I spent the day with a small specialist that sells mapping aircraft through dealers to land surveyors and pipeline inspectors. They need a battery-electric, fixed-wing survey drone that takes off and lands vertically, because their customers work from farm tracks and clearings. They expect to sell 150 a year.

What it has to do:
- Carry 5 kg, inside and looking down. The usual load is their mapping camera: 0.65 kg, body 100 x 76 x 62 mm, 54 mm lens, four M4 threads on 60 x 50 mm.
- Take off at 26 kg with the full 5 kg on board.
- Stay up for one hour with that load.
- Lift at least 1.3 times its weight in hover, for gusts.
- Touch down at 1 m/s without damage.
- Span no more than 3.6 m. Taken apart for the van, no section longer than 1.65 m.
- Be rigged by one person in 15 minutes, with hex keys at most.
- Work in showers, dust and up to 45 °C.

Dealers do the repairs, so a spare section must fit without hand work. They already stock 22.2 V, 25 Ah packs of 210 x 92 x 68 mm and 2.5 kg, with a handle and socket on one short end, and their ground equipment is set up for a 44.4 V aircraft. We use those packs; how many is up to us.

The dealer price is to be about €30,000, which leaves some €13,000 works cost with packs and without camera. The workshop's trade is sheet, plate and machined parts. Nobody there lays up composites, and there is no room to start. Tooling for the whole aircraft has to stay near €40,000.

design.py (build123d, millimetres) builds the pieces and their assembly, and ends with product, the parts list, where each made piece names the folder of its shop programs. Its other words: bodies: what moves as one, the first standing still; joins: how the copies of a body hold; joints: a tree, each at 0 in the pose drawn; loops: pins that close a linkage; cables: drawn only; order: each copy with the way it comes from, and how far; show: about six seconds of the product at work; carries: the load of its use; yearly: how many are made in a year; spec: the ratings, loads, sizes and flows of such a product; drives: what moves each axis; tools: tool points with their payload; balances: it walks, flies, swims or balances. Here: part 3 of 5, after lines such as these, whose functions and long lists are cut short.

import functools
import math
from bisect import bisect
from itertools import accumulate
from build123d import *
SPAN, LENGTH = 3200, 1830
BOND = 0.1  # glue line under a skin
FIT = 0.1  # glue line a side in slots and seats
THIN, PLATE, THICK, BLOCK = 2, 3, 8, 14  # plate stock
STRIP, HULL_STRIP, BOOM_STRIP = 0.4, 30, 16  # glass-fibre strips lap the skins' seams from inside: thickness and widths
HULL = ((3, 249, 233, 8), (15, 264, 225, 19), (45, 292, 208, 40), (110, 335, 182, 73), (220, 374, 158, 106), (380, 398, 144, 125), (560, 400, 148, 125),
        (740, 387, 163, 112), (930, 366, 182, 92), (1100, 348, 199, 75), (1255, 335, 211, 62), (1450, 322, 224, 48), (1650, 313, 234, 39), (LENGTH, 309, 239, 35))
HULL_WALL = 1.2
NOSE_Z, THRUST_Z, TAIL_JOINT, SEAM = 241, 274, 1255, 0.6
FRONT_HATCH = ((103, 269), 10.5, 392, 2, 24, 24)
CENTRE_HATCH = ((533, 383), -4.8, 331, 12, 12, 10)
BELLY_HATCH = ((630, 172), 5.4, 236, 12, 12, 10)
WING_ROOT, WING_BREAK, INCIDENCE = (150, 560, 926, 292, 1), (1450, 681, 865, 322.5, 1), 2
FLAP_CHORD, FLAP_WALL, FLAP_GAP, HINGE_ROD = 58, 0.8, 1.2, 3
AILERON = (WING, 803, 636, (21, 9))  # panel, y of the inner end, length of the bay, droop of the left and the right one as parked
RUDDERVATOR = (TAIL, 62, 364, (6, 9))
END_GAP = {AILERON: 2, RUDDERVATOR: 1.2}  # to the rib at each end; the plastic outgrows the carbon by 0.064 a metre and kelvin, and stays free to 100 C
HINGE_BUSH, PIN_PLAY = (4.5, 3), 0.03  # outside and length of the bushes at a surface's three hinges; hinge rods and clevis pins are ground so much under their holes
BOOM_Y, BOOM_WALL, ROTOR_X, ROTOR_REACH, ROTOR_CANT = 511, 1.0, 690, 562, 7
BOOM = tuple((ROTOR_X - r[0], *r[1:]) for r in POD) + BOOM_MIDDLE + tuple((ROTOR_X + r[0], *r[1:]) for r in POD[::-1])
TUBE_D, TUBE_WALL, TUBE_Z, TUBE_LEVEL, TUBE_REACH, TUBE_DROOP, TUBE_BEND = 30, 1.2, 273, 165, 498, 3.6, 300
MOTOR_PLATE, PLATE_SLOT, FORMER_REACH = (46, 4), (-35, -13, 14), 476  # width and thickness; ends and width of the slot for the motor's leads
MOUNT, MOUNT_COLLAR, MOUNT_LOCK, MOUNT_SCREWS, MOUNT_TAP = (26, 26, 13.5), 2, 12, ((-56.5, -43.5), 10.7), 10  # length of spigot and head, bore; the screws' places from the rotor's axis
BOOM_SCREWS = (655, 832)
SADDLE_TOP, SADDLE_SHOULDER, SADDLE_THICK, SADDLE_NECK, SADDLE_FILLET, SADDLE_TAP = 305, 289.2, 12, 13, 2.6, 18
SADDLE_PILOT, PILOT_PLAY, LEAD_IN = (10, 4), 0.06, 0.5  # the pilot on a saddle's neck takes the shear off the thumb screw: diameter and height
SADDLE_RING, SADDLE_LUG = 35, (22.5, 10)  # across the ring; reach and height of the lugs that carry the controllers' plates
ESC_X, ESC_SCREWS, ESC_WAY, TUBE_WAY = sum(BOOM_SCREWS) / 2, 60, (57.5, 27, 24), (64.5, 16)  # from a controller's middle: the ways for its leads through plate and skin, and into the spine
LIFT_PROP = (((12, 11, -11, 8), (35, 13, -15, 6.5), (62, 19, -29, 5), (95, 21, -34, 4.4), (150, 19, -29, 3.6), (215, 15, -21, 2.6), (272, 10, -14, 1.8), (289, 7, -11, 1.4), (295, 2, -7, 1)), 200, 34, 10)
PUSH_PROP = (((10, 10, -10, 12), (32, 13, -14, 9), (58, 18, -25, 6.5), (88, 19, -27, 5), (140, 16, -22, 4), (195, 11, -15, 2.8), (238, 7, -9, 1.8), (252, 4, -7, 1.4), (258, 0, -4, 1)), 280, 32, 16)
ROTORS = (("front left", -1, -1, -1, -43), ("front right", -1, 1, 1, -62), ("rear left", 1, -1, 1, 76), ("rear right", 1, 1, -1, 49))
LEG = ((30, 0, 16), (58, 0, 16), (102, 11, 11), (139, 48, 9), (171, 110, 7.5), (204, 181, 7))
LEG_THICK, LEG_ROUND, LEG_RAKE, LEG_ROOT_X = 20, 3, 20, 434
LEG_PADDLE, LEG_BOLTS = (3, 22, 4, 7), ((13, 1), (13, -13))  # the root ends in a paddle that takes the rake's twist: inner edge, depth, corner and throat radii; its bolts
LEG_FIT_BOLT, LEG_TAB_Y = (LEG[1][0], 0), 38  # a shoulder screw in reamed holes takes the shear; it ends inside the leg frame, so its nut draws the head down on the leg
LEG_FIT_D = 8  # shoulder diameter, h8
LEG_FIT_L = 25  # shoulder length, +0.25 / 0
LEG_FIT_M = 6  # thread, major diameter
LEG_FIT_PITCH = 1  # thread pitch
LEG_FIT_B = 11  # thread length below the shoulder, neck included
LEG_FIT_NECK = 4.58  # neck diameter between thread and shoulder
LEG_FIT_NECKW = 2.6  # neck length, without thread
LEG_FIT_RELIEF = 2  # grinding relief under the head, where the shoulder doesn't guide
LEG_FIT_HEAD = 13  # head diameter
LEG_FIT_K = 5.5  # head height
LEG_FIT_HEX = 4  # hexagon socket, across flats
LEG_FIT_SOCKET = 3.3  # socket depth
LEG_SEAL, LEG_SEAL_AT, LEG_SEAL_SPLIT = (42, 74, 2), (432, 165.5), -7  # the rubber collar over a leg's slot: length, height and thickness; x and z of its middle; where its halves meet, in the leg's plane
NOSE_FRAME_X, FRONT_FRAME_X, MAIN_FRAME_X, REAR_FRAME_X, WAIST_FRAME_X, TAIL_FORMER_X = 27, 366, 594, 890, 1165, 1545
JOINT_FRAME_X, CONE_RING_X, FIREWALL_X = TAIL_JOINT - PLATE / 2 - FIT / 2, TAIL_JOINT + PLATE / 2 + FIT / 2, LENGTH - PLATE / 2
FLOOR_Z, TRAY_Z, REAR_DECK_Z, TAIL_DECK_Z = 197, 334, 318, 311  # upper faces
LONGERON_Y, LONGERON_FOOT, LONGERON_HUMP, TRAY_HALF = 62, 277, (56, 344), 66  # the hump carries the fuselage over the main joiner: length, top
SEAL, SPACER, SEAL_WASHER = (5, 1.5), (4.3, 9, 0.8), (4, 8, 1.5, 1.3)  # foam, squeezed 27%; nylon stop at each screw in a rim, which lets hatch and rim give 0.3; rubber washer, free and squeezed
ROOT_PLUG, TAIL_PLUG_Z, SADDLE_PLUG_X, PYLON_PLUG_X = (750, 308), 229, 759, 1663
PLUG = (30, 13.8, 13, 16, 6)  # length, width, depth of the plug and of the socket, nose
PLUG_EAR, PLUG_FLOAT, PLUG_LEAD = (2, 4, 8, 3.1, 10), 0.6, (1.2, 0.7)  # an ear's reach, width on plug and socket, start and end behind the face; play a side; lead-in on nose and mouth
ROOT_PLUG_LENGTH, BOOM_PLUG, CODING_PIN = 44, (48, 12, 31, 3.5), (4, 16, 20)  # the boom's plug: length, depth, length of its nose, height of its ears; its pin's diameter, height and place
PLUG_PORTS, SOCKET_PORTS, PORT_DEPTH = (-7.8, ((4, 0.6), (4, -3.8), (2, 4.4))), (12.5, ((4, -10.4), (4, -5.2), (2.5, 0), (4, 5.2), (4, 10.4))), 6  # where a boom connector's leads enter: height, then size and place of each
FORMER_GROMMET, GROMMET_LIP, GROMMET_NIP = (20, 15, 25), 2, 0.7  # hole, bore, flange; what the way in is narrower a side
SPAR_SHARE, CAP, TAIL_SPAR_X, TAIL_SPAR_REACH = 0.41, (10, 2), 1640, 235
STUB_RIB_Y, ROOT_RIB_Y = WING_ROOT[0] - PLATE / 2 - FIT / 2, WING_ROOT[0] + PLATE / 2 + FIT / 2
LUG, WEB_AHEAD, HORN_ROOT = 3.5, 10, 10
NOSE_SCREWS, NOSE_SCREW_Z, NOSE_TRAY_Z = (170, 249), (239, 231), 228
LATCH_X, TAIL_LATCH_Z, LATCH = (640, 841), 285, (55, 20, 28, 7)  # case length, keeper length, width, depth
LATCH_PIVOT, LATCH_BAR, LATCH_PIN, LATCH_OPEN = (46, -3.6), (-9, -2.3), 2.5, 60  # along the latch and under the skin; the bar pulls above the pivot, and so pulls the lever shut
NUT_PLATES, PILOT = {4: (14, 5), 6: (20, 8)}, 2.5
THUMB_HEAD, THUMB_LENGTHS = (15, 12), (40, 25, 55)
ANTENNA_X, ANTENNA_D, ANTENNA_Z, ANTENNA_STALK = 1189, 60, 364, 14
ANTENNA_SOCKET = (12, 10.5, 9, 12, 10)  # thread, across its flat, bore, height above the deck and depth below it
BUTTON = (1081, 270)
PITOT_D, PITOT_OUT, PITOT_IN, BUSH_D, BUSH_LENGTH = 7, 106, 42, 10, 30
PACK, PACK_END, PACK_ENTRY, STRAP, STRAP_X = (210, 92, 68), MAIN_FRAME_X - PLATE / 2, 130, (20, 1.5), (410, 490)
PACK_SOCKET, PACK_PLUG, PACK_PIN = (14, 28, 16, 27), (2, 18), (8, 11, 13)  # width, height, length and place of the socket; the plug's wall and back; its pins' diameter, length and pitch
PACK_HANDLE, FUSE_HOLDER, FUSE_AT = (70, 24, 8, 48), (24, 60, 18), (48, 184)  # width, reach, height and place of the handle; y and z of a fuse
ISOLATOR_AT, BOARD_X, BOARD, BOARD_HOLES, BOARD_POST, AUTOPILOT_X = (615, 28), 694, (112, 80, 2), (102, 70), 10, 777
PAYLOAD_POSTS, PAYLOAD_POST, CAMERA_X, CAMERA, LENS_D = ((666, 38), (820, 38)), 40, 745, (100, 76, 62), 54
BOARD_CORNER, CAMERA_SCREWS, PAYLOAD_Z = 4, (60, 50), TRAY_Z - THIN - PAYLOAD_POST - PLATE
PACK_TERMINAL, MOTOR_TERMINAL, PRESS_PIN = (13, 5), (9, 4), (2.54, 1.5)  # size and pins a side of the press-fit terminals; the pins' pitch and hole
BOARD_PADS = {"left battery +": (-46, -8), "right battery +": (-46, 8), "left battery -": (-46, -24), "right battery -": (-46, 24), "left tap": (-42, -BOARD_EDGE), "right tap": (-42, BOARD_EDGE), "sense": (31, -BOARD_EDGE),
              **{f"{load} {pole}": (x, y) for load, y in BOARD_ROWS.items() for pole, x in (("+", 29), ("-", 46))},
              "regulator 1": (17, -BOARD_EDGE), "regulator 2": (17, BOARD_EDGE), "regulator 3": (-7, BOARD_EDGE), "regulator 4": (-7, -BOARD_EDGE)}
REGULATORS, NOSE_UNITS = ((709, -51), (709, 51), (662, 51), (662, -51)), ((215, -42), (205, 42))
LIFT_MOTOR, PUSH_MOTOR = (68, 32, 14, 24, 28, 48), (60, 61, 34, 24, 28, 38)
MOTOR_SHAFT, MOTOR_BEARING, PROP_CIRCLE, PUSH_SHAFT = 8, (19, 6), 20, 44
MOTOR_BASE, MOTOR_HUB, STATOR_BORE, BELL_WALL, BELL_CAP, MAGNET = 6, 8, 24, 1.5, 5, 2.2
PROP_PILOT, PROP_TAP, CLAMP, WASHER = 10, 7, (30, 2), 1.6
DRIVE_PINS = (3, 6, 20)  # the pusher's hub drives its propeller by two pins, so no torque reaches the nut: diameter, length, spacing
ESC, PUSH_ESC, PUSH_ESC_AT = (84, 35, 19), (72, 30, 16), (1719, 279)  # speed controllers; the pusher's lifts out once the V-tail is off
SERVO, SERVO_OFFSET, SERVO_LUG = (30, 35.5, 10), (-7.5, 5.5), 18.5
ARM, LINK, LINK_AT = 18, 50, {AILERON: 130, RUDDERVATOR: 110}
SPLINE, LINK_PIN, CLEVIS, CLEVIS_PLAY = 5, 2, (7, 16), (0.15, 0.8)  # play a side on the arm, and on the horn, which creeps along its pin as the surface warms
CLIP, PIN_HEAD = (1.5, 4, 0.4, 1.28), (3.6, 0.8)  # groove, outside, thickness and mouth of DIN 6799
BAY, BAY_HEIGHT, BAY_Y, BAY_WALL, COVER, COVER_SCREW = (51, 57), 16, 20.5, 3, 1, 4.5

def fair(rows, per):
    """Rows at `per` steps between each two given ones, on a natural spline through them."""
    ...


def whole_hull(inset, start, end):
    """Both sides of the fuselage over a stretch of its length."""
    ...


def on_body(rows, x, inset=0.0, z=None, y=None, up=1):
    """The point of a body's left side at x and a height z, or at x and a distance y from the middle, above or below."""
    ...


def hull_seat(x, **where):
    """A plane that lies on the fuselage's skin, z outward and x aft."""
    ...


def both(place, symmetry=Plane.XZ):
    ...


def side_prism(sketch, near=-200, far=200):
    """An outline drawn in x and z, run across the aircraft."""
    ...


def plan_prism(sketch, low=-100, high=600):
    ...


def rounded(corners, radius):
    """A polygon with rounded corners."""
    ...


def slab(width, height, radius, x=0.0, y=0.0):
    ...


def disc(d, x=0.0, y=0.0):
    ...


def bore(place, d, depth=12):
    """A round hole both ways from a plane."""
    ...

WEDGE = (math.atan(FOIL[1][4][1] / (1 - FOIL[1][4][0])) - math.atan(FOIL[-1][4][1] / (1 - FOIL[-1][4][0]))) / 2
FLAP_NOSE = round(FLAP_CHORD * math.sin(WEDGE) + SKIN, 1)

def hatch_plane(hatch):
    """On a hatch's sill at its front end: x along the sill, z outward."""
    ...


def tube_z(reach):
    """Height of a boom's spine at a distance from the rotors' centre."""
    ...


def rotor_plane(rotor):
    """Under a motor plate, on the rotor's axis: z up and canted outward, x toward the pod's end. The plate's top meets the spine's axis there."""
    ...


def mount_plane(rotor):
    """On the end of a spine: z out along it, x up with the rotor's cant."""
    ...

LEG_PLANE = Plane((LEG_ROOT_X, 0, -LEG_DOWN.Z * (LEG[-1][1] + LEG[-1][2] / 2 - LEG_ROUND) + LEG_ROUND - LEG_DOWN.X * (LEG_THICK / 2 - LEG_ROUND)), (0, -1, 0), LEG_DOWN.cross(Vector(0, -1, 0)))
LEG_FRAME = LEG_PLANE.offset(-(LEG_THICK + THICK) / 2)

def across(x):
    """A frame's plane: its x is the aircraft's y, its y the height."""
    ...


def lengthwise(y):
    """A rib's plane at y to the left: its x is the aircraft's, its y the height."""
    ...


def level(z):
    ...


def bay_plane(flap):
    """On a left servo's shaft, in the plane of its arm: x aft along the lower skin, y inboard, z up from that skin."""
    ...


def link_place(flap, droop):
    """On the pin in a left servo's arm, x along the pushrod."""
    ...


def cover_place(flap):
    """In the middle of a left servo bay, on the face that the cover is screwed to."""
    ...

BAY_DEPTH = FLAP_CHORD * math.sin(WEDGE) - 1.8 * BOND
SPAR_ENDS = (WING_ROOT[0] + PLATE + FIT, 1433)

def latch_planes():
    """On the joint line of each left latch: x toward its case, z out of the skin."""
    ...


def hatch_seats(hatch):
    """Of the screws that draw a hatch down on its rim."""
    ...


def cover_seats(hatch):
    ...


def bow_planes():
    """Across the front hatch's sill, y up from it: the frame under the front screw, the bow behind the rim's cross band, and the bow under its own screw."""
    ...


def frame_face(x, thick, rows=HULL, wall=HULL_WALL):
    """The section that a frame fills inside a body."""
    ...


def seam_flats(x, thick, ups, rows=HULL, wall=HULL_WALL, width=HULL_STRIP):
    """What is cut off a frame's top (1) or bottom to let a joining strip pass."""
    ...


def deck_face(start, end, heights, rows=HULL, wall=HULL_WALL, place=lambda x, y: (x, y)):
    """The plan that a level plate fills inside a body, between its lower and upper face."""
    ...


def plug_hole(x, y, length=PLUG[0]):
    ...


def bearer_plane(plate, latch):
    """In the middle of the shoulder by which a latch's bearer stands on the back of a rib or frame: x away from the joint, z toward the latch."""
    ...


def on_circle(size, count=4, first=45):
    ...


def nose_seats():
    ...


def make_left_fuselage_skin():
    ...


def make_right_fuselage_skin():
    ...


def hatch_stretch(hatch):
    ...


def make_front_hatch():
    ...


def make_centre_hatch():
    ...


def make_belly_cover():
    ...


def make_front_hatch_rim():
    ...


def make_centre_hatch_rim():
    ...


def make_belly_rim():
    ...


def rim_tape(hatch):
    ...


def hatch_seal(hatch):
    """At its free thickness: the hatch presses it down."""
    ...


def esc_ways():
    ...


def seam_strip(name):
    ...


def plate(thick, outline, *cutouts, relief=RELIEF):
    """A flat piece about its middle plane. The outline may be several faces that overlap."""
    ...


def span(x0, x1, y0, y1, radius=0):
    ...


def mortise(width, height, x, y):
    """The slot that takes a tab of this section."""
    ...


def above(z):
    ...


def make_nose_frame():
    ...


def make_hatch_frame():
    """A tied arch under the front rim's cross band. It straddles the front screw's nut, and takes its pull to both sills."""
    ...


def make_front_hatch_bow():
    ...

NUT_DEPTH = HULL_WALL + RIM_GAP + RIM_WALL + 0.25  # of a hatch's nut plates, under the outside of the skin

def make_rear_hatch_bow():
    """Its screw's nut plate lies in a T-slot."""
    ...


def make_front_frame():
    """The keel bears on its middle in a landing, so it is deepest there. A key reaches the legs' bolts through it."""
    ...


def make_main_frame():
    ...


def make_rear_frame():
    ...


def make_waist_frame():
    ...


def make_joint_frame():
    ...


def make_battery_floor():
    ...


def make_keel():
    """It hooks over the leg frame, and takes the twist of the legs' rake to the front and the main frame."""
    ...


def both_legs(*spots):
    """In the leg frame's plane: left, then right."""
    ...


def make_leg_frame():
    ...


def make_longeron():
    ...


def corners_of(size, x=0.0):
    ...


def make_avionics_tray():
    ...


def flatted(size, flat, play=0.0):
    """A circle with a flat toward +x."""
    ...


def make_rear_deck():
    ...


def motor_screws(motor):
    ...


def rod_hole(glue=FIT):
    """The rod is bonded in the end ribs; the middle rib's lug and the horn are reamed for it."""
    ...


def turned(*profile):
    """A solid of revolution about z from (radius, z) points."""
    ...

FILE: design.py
def prop_screws():
    return on_circle(PROP_CIRCLE)


def make_propeller_clamp():
    return plate(CLAMP[1], disc(CLAMP[0]), disc(6), *(disc(3.2, p.X, p.Y) for p in prop_screws()))


def leg_outline():
    rows, (root, _, height), (inner, depth, corner, throat) = fair([(*r, 0) for r in LEG], 3), LEG[0], LEG_PADDLE
    sides = []
    for way in (1, -1):
        points, heading = [Vector(root, way * height / 2)], None
        for k, (u, drop, width, _) in enumerate(rows[3:], 3):
            a, b = rows[k - 1], rows[min(k + 1, len(rows) - 1)]
            heading = Vector(b[0] - a[0], a[1] - b[1]).normalized()
            points.append(Vector(u, -drop) + Vector(-heading.Y, heading.X) * (way * width / 2))
        sides.append(Edge.make_spline(points, tangents=[Vector(1, 0), heading]))
    upper, lower = sides
    outer, low = root - throat, -height / 2 - throat
    with BuildLine() as paddle:
        FilletPolyline(upper @ 0, (inner, height / 2), (inner, -depth), (outer, -depth), (outer, low), radius=corner)
        TangentArc((outer, low), lower @ 0, tangent=(0, 1))
    return Face(Wire([upper, Edge.make_tangent_arc(upper @ 1, upper % 1, lower @ 1), lower, *paddle.edges()]))


def leg_blank(play=0.0):
    with BuildPart() as blank:
        extrude(leg_outline(), LEG_THICK / 2 + play, both=True)
        fillet([e for e in blank.edges() if abs(e.center().Z) > 1], LEG_ROUND)
    return blank.part


def make_leg():
    with BuildPart() as leg:
        add(leg_blank())
        for size, spots in ((6.4, LEG_BOLTS), (LEG_FIT_D, [LEG_FIT_BOLT])):
            with Locations(*spots):
                Cylinder(size / 2, 2 * LEG_THICK, mode=Mode.SUBTRACT)
    return leg.part

def leg_seal(up):
    """The upper (1) or lower half of the collar round the left leg. It lies on the outside of the skin, over the slot."""
    (length, height, thick), (x, z), stretch = LEG_SEAL, LEG_SEAL_AT, hatch_stretch(FRONT_HATCH)
    room = hull_seat(x, z=z).location * plan_prism(slab(length, height, 6), -15, 10)
    with BuildPart() as seal:
        add((whole_hull(-BOND - thick, *stretch) & room) - whole_hull(-BOND, *stretch))
        add(LEG_PLANE.location * Pos(0, up * FIT) * leg_blank(FIT), mode=Mode.SUBTRACT)
        split(bisect_by=Plane(LEG_PLANE.from_local_coords((0, LEG_SEAL_SPLIT + up * FIT / 2, 0)), z_dir=LEG_PLANE.y_dir * up))
    return seal.part


def make_nose_tray():
    """Four blocks lie against the skin, and each takes a pair of its screws."""
    front, rear = NOSE_SCREWS[0] - 8, NOSE_SCREWS[1] + 8
    seats = [Plane(place) for seat in nose_seats() for place in both(seat)]
    windows = [slab(rear - front - 18, 42, 8, (front + rear) / 2, 4), slab(40, 22, 6, *NOSE_UNITS[0])]
    with BuildPart() as tray:
        extrude(level(NOSE_TRAY_Z) * deck_face(front, rear, (NOSE_TRAY_Z - PLATE, NOSE_TRAY_Z), wall=HULL_WALL + 1), PLATE, dir=(0, 0, -1))
        for seat in (seat for seat in seats if seat.origin.Z > NOSE_SCREW_Z[1] + 1):
            y = math.copysign(abs(seat.origin.Y) - 5, seat.origin.Y)
            with Locations((seat.origin.X, y, NOSE_TRAY_Z - PLATE)):
                Box(12, 22, NOSE_SCREW_Z[0] + 6 - NOSE_TRAY_Z + PLATE, align=(Align.CENTER, Align.CENTER, Align.MIN))
        add(whole_hull(HULL_WALL + FIT, front, rear), mode=Mode.INTERSECT)
        add([bore(seat, PILOT, 11) for seat in seats] + [plan_prism(window) for window in windows], mode=Mode.SUBTRACT)
    return tray.part


# ---------------------------------------------------------------- booms

def spine_path():
    """From the front end: down-turned end, bend, level middle, bend, down-turned end."""
    with BuildLine(Plane.XZ) as path:
        FilletPolyline(*((reach, tube_z(reach)) for reach in (-TUBE_REACH, -TUBE_LEVEL, TUBE_LEVEL, TUBE_REACH)), radius=TUBE_BEND)
    return path.wire()


def spine_holes():
    """Distance from the rotors' centre, diameter and sides of each hole. All lie on the neutral axis."""
    lock = TUBE_REACH - MOUNT_LOCK * math.cos(math.radians(TUBE_DROOP))
    return [(end * lock, 4.3, (-1, 1)) for end in (-1, 1)] + [(ESC_X - ROTOR_X + end * TUBE_WAY[0], TUBE_WAY[1], (end,)) for end in (-1, 1)]


def make_boom_spine():
    path = spine_path()
    with BuildPart() as spine:
        with BuildSketch(Plane(path @ 0, z_dir=path % 0)):
            Circle(TUBE_D / 2)
            Circle(TUBE_D / 2 - TUBE_WALL, mode=Mode.SUBTRACT)
        sweep(path=path)
        add([bore(Plane((reach, side * TUBE_D / 2, tube_z(reach)), z_dir=(0, 1, 0)), size, TUBE_D / 4) for reach, size, sides in spine_holes() for side in sides], mode=Mode.SUBTRACT)
    return spine.part


def saddle_outline(stock=0):
    """About the spine's axis: a ring with a lug on each side, and a neck that reaches up into the wing; with stock on the neck, to cut the pilot from."""
    shoulder, top, (reach, height) = SADDLE_SHOULDER - TUBE_Z, SADDLE_TOP - TUBE_Z + stock, SADDLE_LUG
    ring = disc(SADDLE_RING) - above(shoulder)
    block = (ring + span(-SADDLE_NECK + 1, SADDLE_NECK - 1, 0, shoulder) + slab(2 * reach, height, 0) + span(-SADDLE_NECK / 2, SADDLE_NECK / 2, 0, top)).face()
    inside = [v for v in block.vertices() if abs(math.hypot(v.X, v.Y) - SADDLE_RING / 2) < 0.01 or (abs(v.Y - shoulder) < 0.01 and abs(v.X) < SADDLE_NECK / 2 + 0.01)]
    return block.fillet_2d(SADDLE_FILLET, inside)


PILOT_TOP = Plane((0, SADDLE_TOP - TUBE_Z + SADDLE_PILOT[1], 0), z_dir=(0, 1, 0))


def make_boom_saddle():
    r, height = (SADDLE_PILOT[0] - PILOT_PLAY) / 2, SADDLE_PILOT[1]
    with BuildPart() as saddle:
        extrude(saddle_outline(), SADDLE_THICK / 2, both=True)
        Cylinder(TUBE_D / 2 + FIT, SADDLE_THICK, mode=Mode.SUBTRACT)
        with Locations(PILOT_TOP):
            add(turned((0, -height), (r, -height), (r, -LEAD_IN), (r - LEAD_IN, 0), (0, 0)))
            Hole(3, PILOT_TOP.origin.Y)
        add(bore(Plane.YZ, 3, TUBE_D), mode=Mode.SUBTRACT)
    return saddle.part


def make_saddle_plate():
    front, rear = BOOM_SCREWS
    outline = deck_face(front - 12, rear + 12, (SADDLE_SHOULDER, SADDLE_SHOULDER + THIN), BOOM, BOOM_WALL)
    ways = [slab(ESC_WAY[1], 30, 4, ESC_X - side * ESC_WAY[0], side * 15) for side in (-1, 1)]
    return plate(THIN, outline, *(mortise(SADDLE_THICK, SADDLE_NECK + 2 * SADDLE_FILLET, x, 0) for x in BOOM_SCREWS), plug_hole(SADDLE_PLUG_X, 0, BOOM_PLUG[0]), *ways, slab(22, 16, 7, ESC_X - 26))


def make_controller_plate():
    """Screwed to both saddles beside the boom, in the shade of the wing and in the open air."""
    (front, rear), half, end = BOOM_SCREWS, ESC[1] / 2, SADDLE_LUG[1] / 2
    top = [(front - 6, end), (front + 14, half), (rear - 14, half), (rear + 6, end)]
    outline = rounded([(x, TUBE_Z + z) for x, z in top] + [(x, TUBE_Z - z) for x, z in top[::-1]], 3)
    return plate(THIN, outline, *esc_ways(), slab(44, 22, 8, ESC_X, TUBE_Z), *(disc(3.2, x, TUBE_Z) for x in (front, ESC_X - ESC_SCREWS / 2, ESC_X + ESC_SCREWS / 2, rear)))


def mount_screws():
    return [(x, side * MOUNT_SCREWS[1]) for x in MOUNT_SCREWS[0] for side in (-1, 1)]


def mount_flat():
    """The top of the motor plate, in the mount's own frame."""
    return Plane(mount_plane(ROTORS[0]).location.inverse() * rotor_plane(ROTORS[0]).offset(MOTOR_PLATE[1]).location)


def mount_locks():
    """On the spine's outside. The screw goes in the hole that lies level, and so sets the cant for the left or the right boom."""
    ways = [Vector(math.sin(math.radians(ROTOR_CANT)), side * math.cos(math.radians(ROTOR_CANT))) for side in (-1, 1)]
    return [Plane(way * TUBE_D / 2 - (0, 0, MOUNT_LOCK), z_dir=way) for way in ways]


MOUNT_SPIGOT, MOUNT_STEP = TUBE_D - 2 * TUBE_WALL - 2 * FIT, TUBE_REACH + MOUNT_COLLAR - ROTOR_REACH


def make_motor_mount():
    """A spigot that is bonded and screwed in the spine, and a head with a flat for the motor plate. The motor's leads run through it."""
    (spigot, head, inside), r = MOUNT, MOUNT_SPIGOT / 2
    with BuildPart() as mount:
        add(turned((inside / 2, -spigot), (r - 1, -spigot), (r, 1 - spigot), (r, 0), (TUBE_D / 2, 0), (TUBE_D / 2, head), (inside / 2, head)))
        extrude(mount_flat() * span(MOUNT_STEP, 0, -TUBE_D, TUBE_D), -TUBE_D, mode=Mode.SUBTRACT)
        add([bore(mount_flat().shift_origin(mount_flat().from_local_coords(spot)), 4, TUBE_D) for spot in mount_screws()] + [bore(seat, 4) for seat in mount_locks()], mode=Mode.SUBTRACT)
    return mount.part


def make_motor_plate():
    """About the rotor's axis, x toward the pod's end. It is screwed under the mount, and comes off with the motor."""
    half, thick = MOTOR_PLATE[0] / 2, MOTOR_PLATE[1]
    side = [(half, half), (PLATE_SLOT[0], half), (MOUNT_STEP + 0.5, TUBE_D / 2)]
    holes = [disc(4.3, *spot) for spot in mount_screws() + [(p.X, p.Y) for p in motor_screws(LIFT_MOTOR)]]
    return plate(thick, rounded(side + [(x, -y) for x, y in side[::-1]], 4.5), span(*PLATE_SLOT[:2], -PLATE_SLOT[2] / 2, PLATE_SLOT[2] / 2, 2), disc(14), *holes)


def former_place(rotor):
    return across(ROTOR_X + rotor[1] * FORMER_REACH).location * Pos(rotor[2] * BOOM_Y, 0)


def make_inner_pod_former():
    x = ROTOR_X - FORMER_REACH
    return plate(THIN, frame_face(x, THIN, BOOM, BOOM_WALL), disc(TUBE_D + 0.4, 0, tube_z(FORMER_REACH)), *seam_flats(x, THIN, [1, -1], BOOM, BOOM_WALL, BOOM_STRIP))


# ---------------------------------------------------------------- control surfaces and their linkage

def flap_section():
    """Outline and hollows of the wedge profile, about the hinge axis."""
    def wedge(inset, start=None, end=None):
        half = lambda x: (FLAP_CHORD - x) * math.tan(WEDGE) + (FLAP_NOSE - FLAP_CHORD * math.sin(WEDGE) - inset) / math.cos(WEDGE)
        return [(start, -half(start)), (end, -half(end)), (end, half(end)), (start, half(start))]
    corners = wedge(0, FLAP_NOSE * math.sin(WEDGE), FLAP_CHORD)
    outline = Face(Wire([*(Edge.make_line(a, b) for a, b in zip(corners, corners[1:])), Edge.make_three_point_arc(corners[3], (-FLAP_NOSE, 0), corners[0])]))
    seat = HINGE_BUSH[0] + FIT
    nose = disc(2 * (FLAP_NOSE - FLAP_WALL)) - disc(seat + 2 * FLAP_WALL) - span(-FLAP_WALL / 2, 20, -20, 20)
    cells = [rounded(wedge(FLAP_WALL, a, b), 0) for a, b in ((seat / 2 + FLAP_WALL, HORN_ROOT + 1), (HORN_ROOT + 1 + FLAP_WALL, 30), (30 + FLAP_WALL, FLAP_CHORD - 8))]
    return outline, [disc(seat), nose.face(), *cells]


def flap_slots(flap):
    """Along the hinge, and how far behind it: the slots for the horn and for the middle rib's lug."""
    return (LINK_AT[flap], HORN_ROOT), (flap[2] / 2, LUG + 1)


def flap_ends(flap):
    """Along the hinge."""
    short = round(END_GAP[flap] - FLAP_GAP / 2, 1)
    return short, flap[2] - short


def bush_places(flap):
    """Along the hinge: in the inner end, on each side of the middle lug, and in the outer end."""
    (start, end), half, lug = flap_ends(flap), HINGE_BUSH[1] / 2, PLATE / 2 + FIT
    return start + half, flap[2] / 2 - lug - half, flap[2] / 2 + lug + half, end - half


def control_surface(flap):
    (outline, hollows), (start, end) = flap_section(), flap_ends(flap)
    with BuildPart() as surface:
        with BuildSketch(level(start)):
            add(outline)
            add(hollows, mode=Mode.SUBTRACT)
        extrude(amount=end - start)
        for z, depth in flap_slots(flap):
            with Locations((depth, 0, z)):
                Box(40, 40, PLATE + 2 * FIT, align=(Align.MAX, Align.CENTER, Align.CENTER), mode=Mode.SUBTRACT)
    return surface.part


def make_aileron():
    return control_surface(AILERON)


def make_ruddervator():
    return control_surface(RUDDERVATOR)


HORN_PIN = (ARM * math.sin(WEDGE), -ARM * math.cos(WEDGE))


def make_control_horn():
    (x, y), rear = HORN_PIN, HORN_ROOT - FIT
    high = FLAP_NOSE - 0.3
    blade = rounded([(0, high), (rear, high - rear * math.tan(WEDGE)), (rear, -FLAP_NOSE), (x + 2.9, y - 0.8), (x - 2.9, y + 0.7), (1.2, -high + 1)], 0)
    return plate(PLATE, [disc(2 * high), blade, disc(6, x, y)], rod_hole(0), disc(LINK_PIN, x, y))


def cover_screws():
    return corners_of([size - 2 * COVER_SCREW for size in BAY])


def servo_screws():
    """In the servo's own x and y."""
    return [(SERVO_OFFSET[0] + way * SERVO_LUG, SERVO_OFFSET[1] + SERVO[1] / 2) for way in (-1, 1)]


SERVO_LUG_Z = (-0.75, 0.75)


def servo_frame(hand):
    """A tub that is bonded on the lower skin, open below. z = 0 is the face that the cover is screwed to."""
    y = lambda v: hand * (v - BAY_Y)
    deep = BAY_DEPTH + SERVO[2] / 2 + FIT
    with BuildPart() as frame:
        flange = slab(BAY[0] + 2 * BAY_WALL, BAY[1] + 2 * BAY_WALL, 4 + BAY_WALL)
        extrude(flange, 0.8)
        extrude(flange.translate((0, 0, 0.8)), BAY_WALL + 0.8, taper=40)
        extrude(slab(*BAY, 4), BAY_HEIGHT)
        extrude(span(-SERVO[0] / 2 - 0.3, SERVO[0] / 2 + 0.3, y(-4), y(SERVO_OFFSET[1] + SERVO[1] + 0.3)), deep, mode=Mode.SUBTRACT)
        extrude(slab(2 * SERVO_LUG + 8, 9, 0, 0, y(servo_screws()[0][1])), BAY_DEPTH + SERVO_LUG_Z[1], mode=Mode.SUBTRACT)
        extrude(span(-3, 3, y(30), y(BAY_Y + BAY[1])), deep, mode=Mode.SUBTRACT)
        extrude(span(3 - SERVO[0] / 2, SERVO[0] / 2 - 3, y(0), y(SERVO_OFFSET[1] + SERVO[1] - 3), 3), BAY_HEIGHT, mode=Mode.SUBTRACT)
        with Locations(*cover_screws(), *((x - SERVO_OFFSET[0], y(v)) for x, v in servo_screws())):
            Cylinder(PILOT / 2, 40, mode=Mode.SUBTRACT)
    return frame.part


def make_left_servo_frame():
    return servo_frame(1)


def make_right_servo_frame():
    return servo_frame(-1)


def make_servo_cover():
    return plate(COVER, slab(BAY[0] - 0.8, BAY[1] - 0.8, 3.8), slab(23, PLATE + 1.4, 2, -SERVO_OFFSET[0], -BAY_Y), *(disc(3.2, *p) for p in cover_screws()))


# ---------------------------------------------------------------- bought drives

def propeller(rows, pitch, hub_d, hub_h, sense, holes):
    """Two blades along x, about the hub's middle. Turning with `sense` about z, it thrusts along z."""
    sections = []
    for r, lead, trail, thick in fair(rows, 2):
        angle = math.atan(pitch / (math.tau * r)) * min(1, (r / 75) ** 1.5)
        plane = Plane((r, 0, 0), (0, sense * math.cos(angle), math.sin(angle)), (sense, 0, 0))
        upper, lower = ([(lead, 0), (lead, up * thick * 0.7), ((lead + trail) / 2, up * thick * 0.8), (trail, up * 0.25)] for up in (1, -1))
        sections.append(plane * Face(Wire([Edge.make_bezier(*upper), Edge.make_line(upper[3], lower[3]), Edge.make_bezier(*lower[::-1])])))
    with BuildPart() as blade:
        loft(sections)
    with BuildPart() as prop:
        Cylinder(hub_d / 2, hub_h)
        with PolarLocations(0, 2):
            add(blade.part)
        add([plan_prism(hole, -hub_h, hub_h) for hole in holes], mode=Mode.SUBTRACT)
    return prop.part


def lift_propeller(sense):
    return propeller(*LIFT_PROP, sense, [disc(PROP_PILOT + 0.1), *(disc(3.2, p.X, p.Y) for p in prop_screws())])


def make_clockwise_propeller():
    return lift_propeller(-1)


def make_anticlockwise_propeller():
    return lift_propeller(1)


def make_pusher_propeller():
    return propeller(*PUSH_PROP, 1, [disc(MOTOR_SHAFT + 0.1), *(disc(DRIVE_PINS[0] + 0.1, p.X, p.Y) for p in on_circle(DRIVE_PINS[2], 2, 90))])


# An outrunner stands on its mounting face at z = 0, and its propeller's seat is at z = its length

def bearing_seats(motor):
    return 3, motor[1] - MOTOR_HUB - 0.5 - MOTOR_BEARING[1]


def motor_base(motor):
    size, top, seat = motor[0], motor[1] - MOTOR_HUB - 0.5, MOTOR_BEARING[0] / 2
    low, high = bearing_seats(motor)
    with BuildPart() as base:
        add(turned((seat, 0), (size / 2 - 3, 0), (size / 2 - 1, 2), (size / 2 - 1, MOTOR_BASE), (STATOR_BORE / 2, MOTOR_BASE), (STATOR_BORE / 2, top), (seat, top),
                   (seat, high), (seat - 1.5, high), (seat - 1.5, low + MOTOR_BEARING[1]), (seat, low + MOTOR_BEARING[1])))
        with PolarLocations(motor[5] / 2, 4, 45):
            Cylinder(2, 2 * MOTOR_BASE, mode=Mode.SUBTRACT)
        with PolarLocations((size + STATOR_BORE) / 4 - 1.5, 4):
            Box((size - STATOR_BORE) / 2 - 9, 15, 2 * MOTOR_BASE, mode=Mode.SUBTRACT)
    return base.part


def motor_stator(motor):
    """Laminated teeth with their coils."""
    size, _, height, slots = motor[:4]
    tip = size / 2 - BELL_WALL - MAGNET - 0.5
    root = tip - 11
    with BuildPart() as stator:
        with BuildSketch(level(MOTOR_BASE + 3)):
            Circle(tip)
            Circle(STATOR_BORE / 2, mode=Mode.SUBTRACT)
            with PolarLocations((tip + root + 1) / 2, slots):
                Rectangle(tip - root + 1, 1.6, mode=Mode.SUBTRACT)
        extrude(amount=height)
    return stator.part


def motor_bell(motor):
    """The steel ring with its magnets."""
    size, length, _, _, magnets, _ = motor
    inner = size / 2 - BELL_WALL
    with BuildPart() as bell:
        with BuildSketch(level(MOTOR_BASE + 1)):
            Circle(size / 2)
            Circle(inner - MAGNET, mode=Mode.SUBTRACT)
            with PolarLocations(inner - MAGNET, magnets):
                Rectangle(2 * MAGNET, 1.4, mode=Mode.SUBTRACT)
        extrude(amount=length - MOTOR_BASE - 1 - BELL_CAP)
    return bell.part


def motor_rotor(motor, nose_d, nose):
    """The spoked cap with its shaft, and the collar that keeps it in the bearings."""
    size, length = motor[:2]
    shaft, low = MOTOR_SHAFT / 2, bearing_seats(motor)[0]
    with BuildPart() as rotor:
        add(turned((0, 0.8), (shaft + 1.5, 0.8), (shaft + 1.5, low - 0.05), (shaft, low - 0.05), (shaft, length - MOTOR_HUB - 0.45), (shaft + 1.5, length - MOTOR_HUB - 0.45), (shaft + 1.5, length - MOTOR_HUB),
                   (14, length - MOTOR_HUB), (14, length - BELL_CAP), (size / 2, length - BELL_CAP), (size / 2, length - 2.5), (size / 2 - 1.5, length - 1), (17, length - 1), (16, length),
                   (nose_d / 2, length), (nose_d / 2, length + nose - 0.6), (nose_d / 2 - 0.6, length + nose), (0, length + nose)))
        with Locations((0, 0, length)):
            with PolarLocations((size / 2 + 14) / 2, 6):
                Cylinder((size / 2 - 22) / 2, 2 * BELL_CAP + 2, mode=Mode.SUBTRACT)
            if motor is LIFT_MOTOR:
                with Locations(*prop_screws()):
                    Cylinder(1.5, 2 * PROP_TAP, mode=Mode.SUBTRACT)
            else:
                with Locations(*on_circle(DRIVE_PINS[2], 2, 90)):
                    Cylinder(DRIVE_PINS[0] / 2, 2 * DRIVE_PINS[1])
    return rotor.part


def make_motor_bearing():
    with BuildPart() as bearing:
        extrude(disc(MOTOR_BEARING[0]) - disc(MOTOR_SHAFT + 0.06), MOTOR_BEARING[1])
    return bearing.part


def block(length, width, height, radius=2.0, fins=0):
    """A cased unit that stands on z = 0."""
    with BuildPart() as case:
        extrude(slab(length, width, radius), height)
        if fins:
            with Locations((0, 0, height)), GridLocations(0, width / (fins + 1), 1, fins):
                Box(length, width / (fins + 1) / 2, 5, mode=Mode.SUBTRACT)
    return case.part


def make_lift_controller():
    with BuildPart() as case:
        add(block(*ESC, fins=6))
        with GridLocations(ESC_SCREWS, 0, 2, 1):
            Cylinder(1.5, 12, mode=Mode.SUBTRACT)
    return case.part


def make_servo():
    """About its shaft at y = 0; the case lies to +y."""
    x, y = SERVO_OFFSET
    with BuildPart() as case:
        with Locations((x, y + SERVO[1] / 2, 0)):
            Box(*SERVO)
        extrude(slab(2 * SERVO_LUG + 7, 8, 2, x, y + SERVO[1] / 2).translate((0, 0, SERVO_LUG_Z[0])), SERVO_LUG_Z[1] - SERVO_LUG_Z[0])
        add(bore(Plane((0, y, 0), z_dir=(0, 1, 0)), SPLINE + 0.1, 2) , mode=Mode.SUBTRACT)
        add(bore(Plane((0, y + 3.5, 0), z_dir=(0, 1, 0)), SPLINE + 3.1, 1.55), mode=Mode.SUBTRACT)
        with Locations(*servo_screws()):
            Cylinder(1.6, 12, mode=Mode.SUBTRACT)
    return case.part


def make_servo_output():
    """The output gear's shaft with its arm, which points to -z."""
    y = SERVO_OFFSET[1]
    with BuildPart() as output:
        with BuildSketch(Plane.XZ):
            Circle(4)
            with Locations((0, -ARM)):
                Circle(3)
            make_hull()
            with Locations((0, -ARM)):
                Circle(LINK_PIN / 2, mode=Mode.SUBTRACT)
        extrude(amount=PLATE / 2, both=True)
        add([bore(Plane((0, (y + 3) / 2, 0), z_dir=(0, 1, 0)), SPLINE, (y + 3) / 2), bore(Plane((0, y + 3.5, 0), z_dir=(0, 1, 0)), SPLINE + 3, 1.5)])
    return output.part


def make_pushrod():
    """Along x from the servo's pin. The pins are a push fit in its cheeks."""
    cheek = CLEVIS[0] / 2
    with BuildPart() as rod:
        add(bore(Plane((LINK / 2, 0, 0), z_dir=(1, 0, 0)), 2.5, LINK / 2 - 12))
        for x, way, play in zip((0, LINK), (1, -1), CLEVIS_PLAY):
            add(side_prism(span(x - way * 2.5, x + way * CLEVIS[1], -2.4, 2.4, 2.3), -cheek, cheek))
            add(side_prism(span(x - way * 4, x + way * 7.5, -4, 4), -PLATE / 2 - play, PLATE / 2 + play), mode=Mode.SUBTRACT)
            add(side_prism(disc(LINK_PIN - PIN_PLAY + 0.01, x), -5, 5), mode=Mode.SUBTRACT)
    return rod.part


def make_clevis_pin():
    """Its head stands on z = 0, and its groove lies just beyond the clevis."""
    r, groove, start, end, (head, height) = (LINK_PIN - PIN_PLAY) / 2, CLIP[0] / 2, -CLEVIS[0] - 0.05, -CLEVIS[0] - CLIP[2] - 0.1, PIN_HEAD
    return turned((0, end - 1), (r - 0.3, end - 1), (r, end - 0.7), (r, end), (groove, end), (groove, start), (r, start), (r, 0), (head / 2, 0), (head / 2, height), (0, height))


def make_clevis_clip():
    """Open toward +x."""
    groove, outside, thick, mouth = CLIP
    with BuildPart() as clip:
        extrude(disc(outside) - disc(groove) - span(0, outside, -mouth / 2, mouth / 2), thick)
    return clip.part


# ---------------------------------------------------------------- bought fittings and electrics

def latch_tray(length, way, bar):
    """A latch's case or keeper, from the joint line along x or against it. Its deep part hooks behind the rib, which takes the pull."""
    half, start = LATCH[2] / 2, way * 0.2
    with BuildPart() as tray:
        extrude(span(start, way * length, -half, half, 2.2).translate((0, 0, -3.8)), 4)
        extrude(span(way * (PLATE + 0.7), way * length, -half + 1, half - 1, 2.2).translate((0, 0, -LATCH[3])), 4)
        extrude(span(-way, way * (length - 2), -half + 3.5, half - 3.5).translate((0, 0, -2.8)), 5, mode=Mode.SUBTRACT)
        extrude(span(way * (PLATE + 2.2), way * (length - 2), -half + 3.5, half - 3.5).translate((0, 0, 0.8 - LATCH[3])), 5, mode=Mode.SUBTRACT)
        add(side_prism(disc(LATCH_PIN, *bar), 3 - half, half - 3))
    return tray.part


def make_latch_case():
    return latch_tray(LATCH[0], 1, LATCH_PIVOT)


def make_latch_keeper():
    return latch_tray(LATCH[1], -1, LATCH_BAR)


def make_latch_lever():
    """As closed. It turns on the case's pin; the ramp on its hook draws the keeper's bar in, and a catch inside, not drawn, keeps it down."""
    (pivot, low), (bar, z), half, r = LATCH_PIVOT, LATCH_BAR, LATCH[2] / 2 - 3.7, LATCH_PIN / 2
    under, face = z + r + 0.05, bar - r
    side = [(face - 3.5, 1), (face - 3.5, -5.4), (face - 1, -5.4), (face, z - 0.8), (face, under), (pivot - 8, under), (pivot - 1, low - 2), (pivot + 2.2, low), (pivot, 1)]
    with BuildPart() as lever:
        add(side_prism(rounded(side, 0) + disc(4.6, pivot, low) - disc(LATCH_PIN + 0.1, pivot, low), -half, half))
        with Locations((1, 0, 0)):
            Box(9, 2 * half - 6, 10, mode=Mode.SUBTRACT)
        with Locations((28, 0, 1)), GridLocations(5, 0, 4, 1):
            Box(2, 2 * half - 5, 1.6, mode=Mode.SUBTRACT)
    return lever.part


def plug_nose(length):
    with BuildPart() as nose:
        extrude(keyed(length, PLUG[1] - 4), PLUG[4])
        chamfer(nose.faces().sort_by(Axis.Z)[-1].edges(), PLUG_LEAD[0])
    return nose.part


def straight_plug(length):
    """Its mating face is z = 0, its nose points to +z, and its leads leave its back. An ear at each end stops it in its hole."""
    (_, width, depth, *_), (reach, ear, _, start, end) = PLUG, PLUG_EAR
    with BuildPart() as plug:
        extrude(slab(length, width, 2), -depth)
        extrude(level(-start) * slab(length + 2 * reach, ear, 0), start - end)
        add(plug_nose(length - 4))
    return plug.part


def make_plug():
    return straight_plug(PLUG[0])


def make_root_plug():
    return straight_plug(ROOT_PLUG_LENGTH)


def make_boom_plug():
    """A right-angle plug: its back is closed, and each controller's leads are potted in one end. The coding pin stands aft on the left boom and forward
    on the right one, so it holds a boom off the wrong wing before a contact or a thumb screw catches."""
    (length, depth, nose, ear_height), (reach, _, ear, _, end), (size, height, x), (z, ports) = BOOM_PLUG, PLUG_EAR, CODING_PIN, PLUG_PORTS
    with BuildPart() as plug:
        extrude(slab(length, PLUG[1], 2), -depth)
        extrude(level(-end) * slab(ear, PLUG[1] + 2 * reach, 0), ear_height)
        add(plug_nose(nose))
        with Locations((x, 0)):
            add(turned((0, 0), (size / 2, 0), (size / 2, height - 3), (size / 4, height), (0, height)))
        add([bore(Plane((way * length / 2, -way * y, z), z_dir=(1, 0, 0)), d, PORT_DEPTH) for way in (-1, 1) for d, y in ports], mode=Mode.SUBTRACT)
    return plug.part


def keyed(length, width, play=0.0):
    """Two cut corners let it in one way only."""
    a, b, cut = length / 2 + play, width / 2 + play, 3 + 0.6 * play
    return rounded([(-a, -b), (a, -b), (a, b - cut), (a - cut, b), (cut - a, b), (-a, b - cut)], 0)


def socket_for(length, nose):
    """Its contacts float, so the joiners or the hardpoints carry the load and not the plug."""
    (_, width, _, depth, deep), (reach, _, ear, start, end) = PLUG, PLUG_EAR
    with BuildPart() as socket:
        extrude(slab(length, width, 2), depth)
        extrude(level(start) * slab(ear, width + 2 * reach, 0), end - start)
        extrude(keyed(nose, width - 4, PLUG_FLOAT), deep + 0.6, mode=Mode.SUBTRACT)
        chamfer(socket.faces().sort_by(Axis.Z)[0].inner_wires()[0].edges(), PLUG_LEAD[1])
    return socket.part


def make_socket():
    return socket_for(PLUG[0], PLUG[0] - 4)


def make_root_socket():
    return socket_for(ROOT_PLUG_LENGTH, ROOT_PLUG_LENGTH - 4)


def make_boom_socket():
    """Its leads are potted in its inboard side, at +y."""
    (size, height, x), (z, ports) = CODING_PIN, SOCKET_PORTS
    with BuildPart() as socket:
        add(socket_for(BOOM_PLUG[0], BOOM_PLUG[2]))
        extrude(disc(size + 2 * PLUG_FLOAT, x), height, mode=Mode.SUBTRACT)
        add([bore(Plane((at, PLUG[1] / 2, z), z_dir=(0, 1, 0)), d, PORT_DEPTH) for d, at in ports], mode=Mode.SUBTRACT)
    return socket.part


def nut_plate(thread):
    """A bonded nut; its base is z = 0."""
    base, height = NUT_PLATES[thread]
    return turned((thread / 2, 0), (base / 2, 0), (base / 2, 1.2), (thread / 2 + 2, 1.2), (thread / 2 + 2, height), (thread / 2, height))


def thumb_screw(length):
    size, height = THUMB_HEAD
    with BuildPart() as screw:
        add(turned((0, -length), (2.4, -length), (3, 0.6 - length), (3, 0), (5.8, 0), (5.8, 3.5), (size / 2, 4.5), (size / 2, height - 0.6), (size / 2 - 0.6, height), (0, height)))
        with Locations((0, 0, height)), PolarLocations(size / 2 + 0.3, 12):
            Cylinder(0.9, 2 * height - 8.5, mode=Mode.SUBTRACT)
    return screw.part


def cap_screw(size, length, head_d, head_h, key, dome):
    """dome: the share of the head's diameter that is left at its top."""
    shoulder = head_h * (0.15 if dome < 0.6 else 0.5 if dome < 0.8 else 0.9)
    with BuildPart() as screw:
        add(turned((0, -length), (size * 0.39, -length), (size / 2, size * 0.11 - length), (size / 2, 0), (head_d / 2, 0), (head_d / 2, shoulder), (head_d * (0.3 + dome * 0.2), (shoulder + head_h) / 2), (head_d * dome / 2, head_h), (0, head_h)))
        with BuildSketch(level(head_h)):
            RegularPolygon(key / 2, 6, major_radius=False)
        extrude(amount=-head_h * 0.55, mode=Mode.SUBTRACT)
    return screw.part


def make_leg_fit_screw():
    down = (Align.CENTER, Align.CENTER, Align.MAX)
    with BuildPart() as screw:
        with Locations((0, 0, LEG_FIT_L + LEG_FIT_K)):
            Cylinder(LEG_FIT_HEAD / 2, LEG_FIT_K, align=down)
        chamfer(screw.edges().group_by(Axis.Z)[-1], 0.04 * LEG_FIT_HEAD)
        with BuildSketch(Plane.XY.offset(LEG_FIT_L + LEG_FIT_K)):
            RegularPolygon(LEG_FIT_HEX / 2, 6, major_radius=False)
        extrude(amount=-LEG_FIT_SOCKET, mode=Mode.SUBTRACT)
        with Locations((0, 0, LEG_FIT_L)):
            Cylinder(0.47 * LEG_FIT_D, LEG_FIT_RELIEF, align=down)
        with Locations((0, 0, LEG_FIT_L - LEG_FIT_RELIEF)):
            Cylinder(LEG_FIT_D / 2, LEG_FIT_L - LEG_FIT_RELIEF, align=down)  # the ground shoulder
        chamfer(screw.edges().group_by(Axis.Z)[0], 0.03 * LEG_FIT_D)
        Cylinder(LEG_FIT_NECK / 2, LEG_FIT_NECKW, align=down)
        with Locations((0, 0, -LEG_FIT_NECKW)):
            Cylinder(LEG_FIT_M / 2, LEG_FIT_B - LEG_FIT_NECKW, align=down)  # the thread, at its major diameter
        chamfer(screw.edges().group_by(Axis.Z)[0], 0.6 * LEG_FIT_PITCH)
    return screw.part


def button_screw(size, length):
    return cap_screw(size, length, 1.9 * size, 0.55 * size, 0.62 * size, 0.45)


def tapping_screw(length):
    return turned((0, -length), (0.3, -length), (1.45, 2.3 - length), (1.45, 0), (2.75, 0), (2.75, 1.4), (1.8, 2.4), (0, 2.4))


def washer(inside, outside, thick=WASHER):
    return turned((inside / 2, 0), (outside / 2, 0), (outside / 2, thick), (inside / 2, thick))


def grommet(hole, inside, flange):
    """About the middle of the plate that it sits in."""
    with BuildPart() as ring:
        with Locations(*((0, 0, side * (PLATE + GROMMET_LIP) / 2) for side in (-1, 1))):
            Cylinder(flange / 2, GROMMET_LIP)
        fillet(ring.edges().filter_by(GeomType.CIRCLE), 0.4 * GROMMET_LIP)
        Cylinder(hole / 2, PLATE)
        Cylinder(inside / 2, PLATE + 2 * GROMMET_LIP, mode=Mode.SUBTRACT)
    return ring.part


def lock_nut():
    with BuildPart() as nut:
        add(hexagon(13, 8, 6.8))
        add(turned((4, 6.8), (6.1, 6.8), (6.1, 8.2), (5.2, 9.2), (4, 9.2)))
    return nut.part


def dowel(size, length):
    r, lead = size / 2, size / 10
    return turned((0, 0), (r - lead, 0), (r, lead), (r, length - lead), (r - lead, length), (0, length))


def rod_length(flap):
    return flap[2] + FLAP_GAP + 2 * THIN + 4


def hexagon(flats, thread, height, tapped=None):
    """A nut, or a standoff that is tapped from both ends."""
    with BuildPart() as nut:
        with BuildSketch():
            RegularPolygon(flats / 2, 6, major_radius=False)
        extrude(amount=height)
        with Locations((0, 0, 0), (0, 0, height)):
            Cylinder(thread / 2, 2 * (tapped or height), mode=Mode.SUBTRACT)
    return nut.part


def make_pitot_tube():
    r = PITOT_D / 2
    return turned((1, -PITOT_OUT), (1.8, -PITOT_OUT), (3, 3 - PITOT_OUT), (r, 8 - PITOT_OUT), (r, PITOT_IN), (1, PITOT_IN))


def make_antenna():
    """Above the rear deck at z = 0. The flat on its plug clocks the compass; its nut bears on the collar."""
    top, r, (_, _, plug, high, _) = ANTENNA_Z - REAR_DECK_Z, ANTENNA_D / 2, ANTENNA_SOCKET
    with BuildPart() as antenna:
        with BuildSketch(Plane.XZ):
            with BuildLine():
                Polyline((r, top - 9), (r, top - 13), (r - 5, top - 17), (ANTENNA_STALK / 2, top - 18), (plug / 2, top - 18), (plug / 2, high + 2), (5.7, high + 2), (5.7, high), (0, high), (0, top))
                Bezier((0, top), (r * 0.6, top), (r, top - 1), (r, top - 9))
            make_face()
        revolve(axis=Axis.Z)
        extrude(level(high) * flatted(plug, plug - 1, -FIT), -7)
    return antenna.part


def make_antenna_nut():
    """The stalk: it turns round the antenna's plug, and has flats above the skin."""
    (size, _, plug, high, _), r, top = ANTENNA_SOCKET, ANTENNA_STALK / 2, ANTENNA_Z - REAR_DECK_Z - 18.3
    with BuildPart() as nut:
        add(turned((size / 2, 4), (r, 4), (r, top), (plug / 2 + FIT, top), (plug / 2 + FIT, high + 2), (size / 2, high + 2)))
        with Locations((0, 0, top)), GridLocations(0, ANTENNA_STALK + 3, 1, 2):
            Box(ANTENNA_STALK, 4, 11, mode=Mode.SUBTRACT)
    return nut.part


def make_antenna_socket():
    """Its flange stands on the rear deck at z = 0."""
    size, flat, plug, high, deep = ANTENNA_SOCKET
    with BuildPart() as socket:
        extrude(flatted(size, flat), -deep)
        extrude(disc(size + 8), 2)
        extrude(disc(size), high)
        extrude(level(high) * flatted(plug, plug - 1), -8, mode=Mode.SUBTRACT)
    return socket.part


def make_arming_button():
    return turned((0, -20), (6, -20), (6, 0), (7, 0), (7, 1.4), (6.4, 2), (4.6, 2), (4.6, 2.8), (0, 3))

def make_camera():
    """It hangs under z = 0, lens down."""
    reach = PAYLOAD_Z - on_body(HULL, CAMERA_X, y=0, up=-1).Z - 1
    with BuildPart() as camera:
        extrude(slab(*CAMERA[:2], 8), -CAMERA[2])
        add(turned((0, -1), (LENS_D / 2, -1), (LENS_D / 2, -reach), (LENS_D / 2 - 4, -reach), (LENS_D / 2 - 7, 4 - reach), (0, 2 - reach)))
        with Locations(*corners_of(CAMERA_SCREWS)):
            Cylinder(2, 16, mode=Mode.SUBTRACT)
    return camera.part


PACK_SEAT = Plane((-PACK[0] / 2 - PACK_SOCKET[2], 0, PACK_SOCKET[3]), (0, 0, 1), (1, 0, 0))  # on the mouth of a pack's socket: z into it, x from minus up to plus


def pack_pins():
    return [disc(PACK_PIN[0], way * PACK_PIN[2] / 2) for way in (-1, 1)]


def make_battery():
    width, reach, height, z = PACK_HANDLE
    with BuildPart() as pack:
        add(block(*PACK, 4))
        extrude(Pos(-PACK[0] / 2, 0, z) * (slab(2 * reach, width, 8) - slab(2 * reach - 10, width - 10, 4)), height)
        extrude(PACK_SEAT * keyed(PACK_SOCKET[1], PACK_SOCKET[0]), PACK_SOCKET[2])
        for pin in pack_pins():
            extrude(PACK_SEAT * pin, PACK_PIN[1] + 1, mode=Mode.SUBTRACT)
    return pack.part


def make_battery_plug():
    """Both poles of one pack. The pins end 4 inside the shroud, which fits over the socket one way only."""
    (width, height, length, _), (wall, back) = PACK_SOCKET, PACK_PLUG
    with BuildPart() as plug:
        extrude(level(-back) * slab(height + 2 * wall, width + 2 * wall, 2), back + length - 1)
        extrude(keyed(height, width, 0.2), length, mode=Mode.SUBTRACT)
        for pin in pack_pins():
            extrude(pin, PACK_PIN[1])
    return plug.part


def strap(width, height):
    """A closed band round a rectangle, along z."""
    with BuildPart() as band:
        extrude(slab(width + 2 * STRAP[1], height + 2 * STRAP[1], STRAP[1] + 0.1) - slab(width, height, 0.1), STRAP[0] / 2, both=True)
    return band.part


def terminal_kind(name):
    return PACK_TERMINAL if "battery" in name else MOTOR_TERMINAL


def make_power_board():
    pitch, hole = PRESS_PIN
    with BuildPart() as board:
        with BuildSketch():
            RectangleRounded(*BOARD[:2], BOARD_CORNER)
            with Locations(*corners_of(BOARD_HOLES)):
                Circle(1.6, mode=Mode.SUBTRACT)
            for name in (name for name in BOARD_PADS if name[-1] in "+-"):
                with Locations(BOARD_PADS[name]), GridLocations(pitch, pitch, *[terminal_kind(name)[1]] * 2):
                    Circle(hole / 2, mode=Mode.SUBTRACT)
        extrude(amount=BOARD[2])
    return board.part


# ---------------------------------------------------------------- where the copies go

FLAPS, SIDES, OVER = (AILERON, RUDDERVATOR), (-1, 1), Rot(180, 0, 0)
HATCHES = (FRONT_HATCH, CENTRE_HATCH, BELLY_HATCH)
NOSE = Plane((0, 0, NOSE_Z), (0, 1, 0), (1, 0, 0)).location
PUSHER = Plane((LENGTH, 0, THRUST_Z), (0, 1, 0), (1, 0, 0)).location
SADDLE_PLUG_Z, PYLON_PLUG_Z = SADDLE_SHOULDER + THIN + PLUG_EAR[4], TAIL_DECK_Z + PLUG_EAR[4]
BOARD_Z, PACK_X = TRAY_Z + BOARD_POST, PACK_END - PACK[0] / 2
PACK_PLACES = [Pos(PACK_X, side * PACK[1] / 2, FLOOR_Z + tier * PACK[2]) for tier in (0, 1) for side in SIDES]
ROOT_PLUG_PLACES = both(Plane((ROOT_PLUG[0], -WING_ROOT[0], ROOT_PLUG[1]), (1, 0, 0), (0, 1, 0)), Plane.YZ)
LATCH_RIBS = [(lengthwise(ROOT_RIB_Y), lengthwise(STUB_RIB_Y))] * 2 + [(across(JOINT_FRAME_X), across(CONE_RING_X))]  # that carry each left latch's case and keeper
BEARER_PLACES = [place for half in (0, 1) for ribs, latch in zip(LATCH_RIBS, latch_planes()) for place in both(bearer_plane(ribs[half], latch))]  # under the cases, then under the keepers
BOOM_PLUG_PLACES = [Plane((SADDLE_PLUG_X, side * BOOM_Y, SADDLE_PLUG_Z), (-side, 0, 0), (0, 0, 1)).location for side in SIDES]
PLUG_PLACES = [Plane((TAIL_JOINT, 0, TAIL_PLUG_Z), (0, 1, 0), (-1, 0, 0)).location, Pos(PYLON_PLUG_X, 0, PYLON_PLUG_Z)]


def flat_pair(plane):
    return both(plane, Plane.XY)


def motor_place(rotor, turned_to=False):
    """On a lift motor's mounting face, z down its shaft."""
    return rotor_plane(rotor).location * Rot(0, 0, rotor[4] * turned_to) * OVER


def hatch_screw_seats():
    """Those in the rims, then the one in the front hatch's bow."""
    return [seat for hatch in HATCHES for seat in hatch_seats(hatch)] + cover_seats(FRONT_HATCH)[-1:]


def leg_bolts(*spots):
    return [LEG_PLANE.location * Pos(*spot) for spot in both_legs(*spots)]


def esc_plane(rotor):
    """On the outer face of a controller's plate, z outward. A front rotor's controller is on the boom's left, a rear one's on its right."""
    _, end, side = rotor[:3]
    return Plane((ESC_X, side * BOOM_Y + end * (SADDLE_LUG[0] + THIN), TUBE_Z), (1, 0, 0), (0, end, 0))


def fuse_plane(side):
    return Plane((FRONT_FRAME_X - PLATE / 2, side * FUSE_AT[0], FUSE_AT[1]), (0, 0, 1), (-1, 0, 0))


def parked(flap, place, symmetry=Plane.XZ, *shifts):
    """The left, then the right copies of what moves with a control surface."""
    return [both(place(flap, droop) * shift, symmetry)[k] for k, droop in enumerate(flap[3]) for shift in shifts or [Location()]]


def clevis_faces(way, out=0.0):
    """On the inboard (1) or outboard cheeks of all pushrods, at each pin: z outward and x up."""
    seats = [Plane((x, way * (CLEVIS[0] / 2 + out), 0), (0, 0, 1), (0, way, 0)).location for x in (0, LINK)]
    return [place for flap in FLAPS for place in parked(flap, link_place, Plane.XZ, *seats)]


def bay_screws(flap):
    """Two in the servo's lugs, then four in the cover."""
    return [bay_plane(flap).location * Pos(x, y, SERVO_LUG_Z[0]) * OVER for x, y in servo_screws()] + [cover_place(flap) * Pos(x, y, -COVER) * OVER for x, y in cover_screws()]


def sided(places):
    """All on the left, then all on the right."""
    return [both(place)[k] for k in (0, 1) for place in places]


def spar_cap():
    return plate(CAP[1], span(0, SPAR_ENDS[1] - SPAR_ENDS[0], -CAP[0] / 2, CAP[0] / 2))


if __name__ == "__main__":
    button_seat, latches = hull_seat(BUTTON[0], z=BUTTON[1]), [place for latch in latch_planes() for place in both(latch)]
    saddles = [Pos(x, side * BOOM_Y, TUBE_Z) for side in SIDES for x in BOOM_SCREWS]
    assembly = Compound(children=[
        # fuselage
        Location() * make_left_fuselage_skin(),  # Left fuselage skin-1
        Location() * make_right_fuselage_skin(),  # Right fuselage skin-1
        Location() * seam_strip("Front keel strip"),  # Front keel strip-1
        Location() * seam_strip("Rear keel strip"),  # Rear keel strip-1
        Location() * seam_strip("Crown strip"),  # Crown strip-1
        hatch_plane(FRONT_HATCH).location * make_front_hatch(),  # Front hatch-1
        hatch_plane(CENTRE_HATCH).location * make_centre_hatch(),  # Centre hatch-1
        hatch_plane(BELLY_HATCH).location * make_belly_cover(),  # Belly cover-1
        hatch_plane(FRONT_HATCH).location * make_front_hatch_rim(),  # Front hatch rim-1
        hatch_plane(CENTRE_HATCH).location * make_centre_hatch_rim(),  # Centre hatch rim-1
        hatch_plane(BELLY_HATCH).location * make_belly_rim(),  # Belly rim-1
        bow_planes()[0].location * make_hatch_frame(),  # Hatch frame-1
        bow_planes()[1].location * make_front_hatch_bow(),  # Front hatch bow-1
        bow_planes()[2].location * make_rear_hatch_bow(),  # Rear hatch bow-1
        *[seat.offset(-NUT_DEPTH).location * OVER * nut_plate(4) for seat in hatch_screw_seats()],  # Hatch nut plate
        hatch_plane(FRONT_HATCH).location * rim_tape(FRONT_HATCH),  # Front rim tape-1
        hatch_plane(CENTRE_HATCH).location * rim_tape(CENTRE_HATCH),  # Centre rim tape-1
        hatch_plane(BELLY_HATCH).location * rim_tape(BELLY_HATCH),  # Belly rim tape-1
        hatch_plane(FRONT_HATCH).location * hatch_seal(FRONT_HATCH),  # Front hatch seal-1
        hatch_plane(CENTRE_HATCH).location * hatch_seal(CENTRE_HATCH),  # Centre hatch seal-1
        hatch_plane(BELLY_HATCH).location * hatch_seal(BELLY_HATCH),  # Belly seal-1
        *[seat.offset(-HULL_WALL - BOND / 2).location * OVER * washer(*SPACER) for seat in hatch_screw_seats()[:-1]],  # Hatch spacer
        *[seat.location * washer(*SEAL_WASHER[:3]) for seat in hatch_screw_seats()],  # Sealing washer
        *[seat.offset(SEAL_WASHER[3]).location * button_screw(4, 10) for seat in hatch_screw_seats()],  # Hatch screw
        across(NOSE_FRAME_X).location * make_nose_frame(),  # Nose frame-1
        across(FRONT_FRAME_X).location * make_front_frame(),  # Front frame-1
        across(MAIN_FRAME_X).location * make_main_frame(),  # Main frame-1
        across(REAR_FRAME_X).location * make_rear_frame(),  # Rear frame-1
        across(WAIST_FRAME_X).location * make_waist_frame(),  # Waist frame-1
        across(JOINT_FRAME_X).location * make_joint_frame(),  # Joint frame-1
        lengthwise(0).location * make_keel(),  # Keel-1
        LEG_FRAME.location * make_leg_frame(),  # Leg frame-1
        Pos(0, 0, FLOOR_Z - PLATE / 2) * make_battery_floor(),  # Battery floor-1
        *[place * make_longeron() for place in flat_pair(lengthwise(LONGERON_Y))],  # Longeron
        Pos(0, 0, TRAY_Z - THIN / 2) * make_avionics_tray(),  # Avionics tray-1
        Pos(0, 0, REAR_DECK_Z - THIN / 2) * make_rear_deck(),  # Rear deck-1
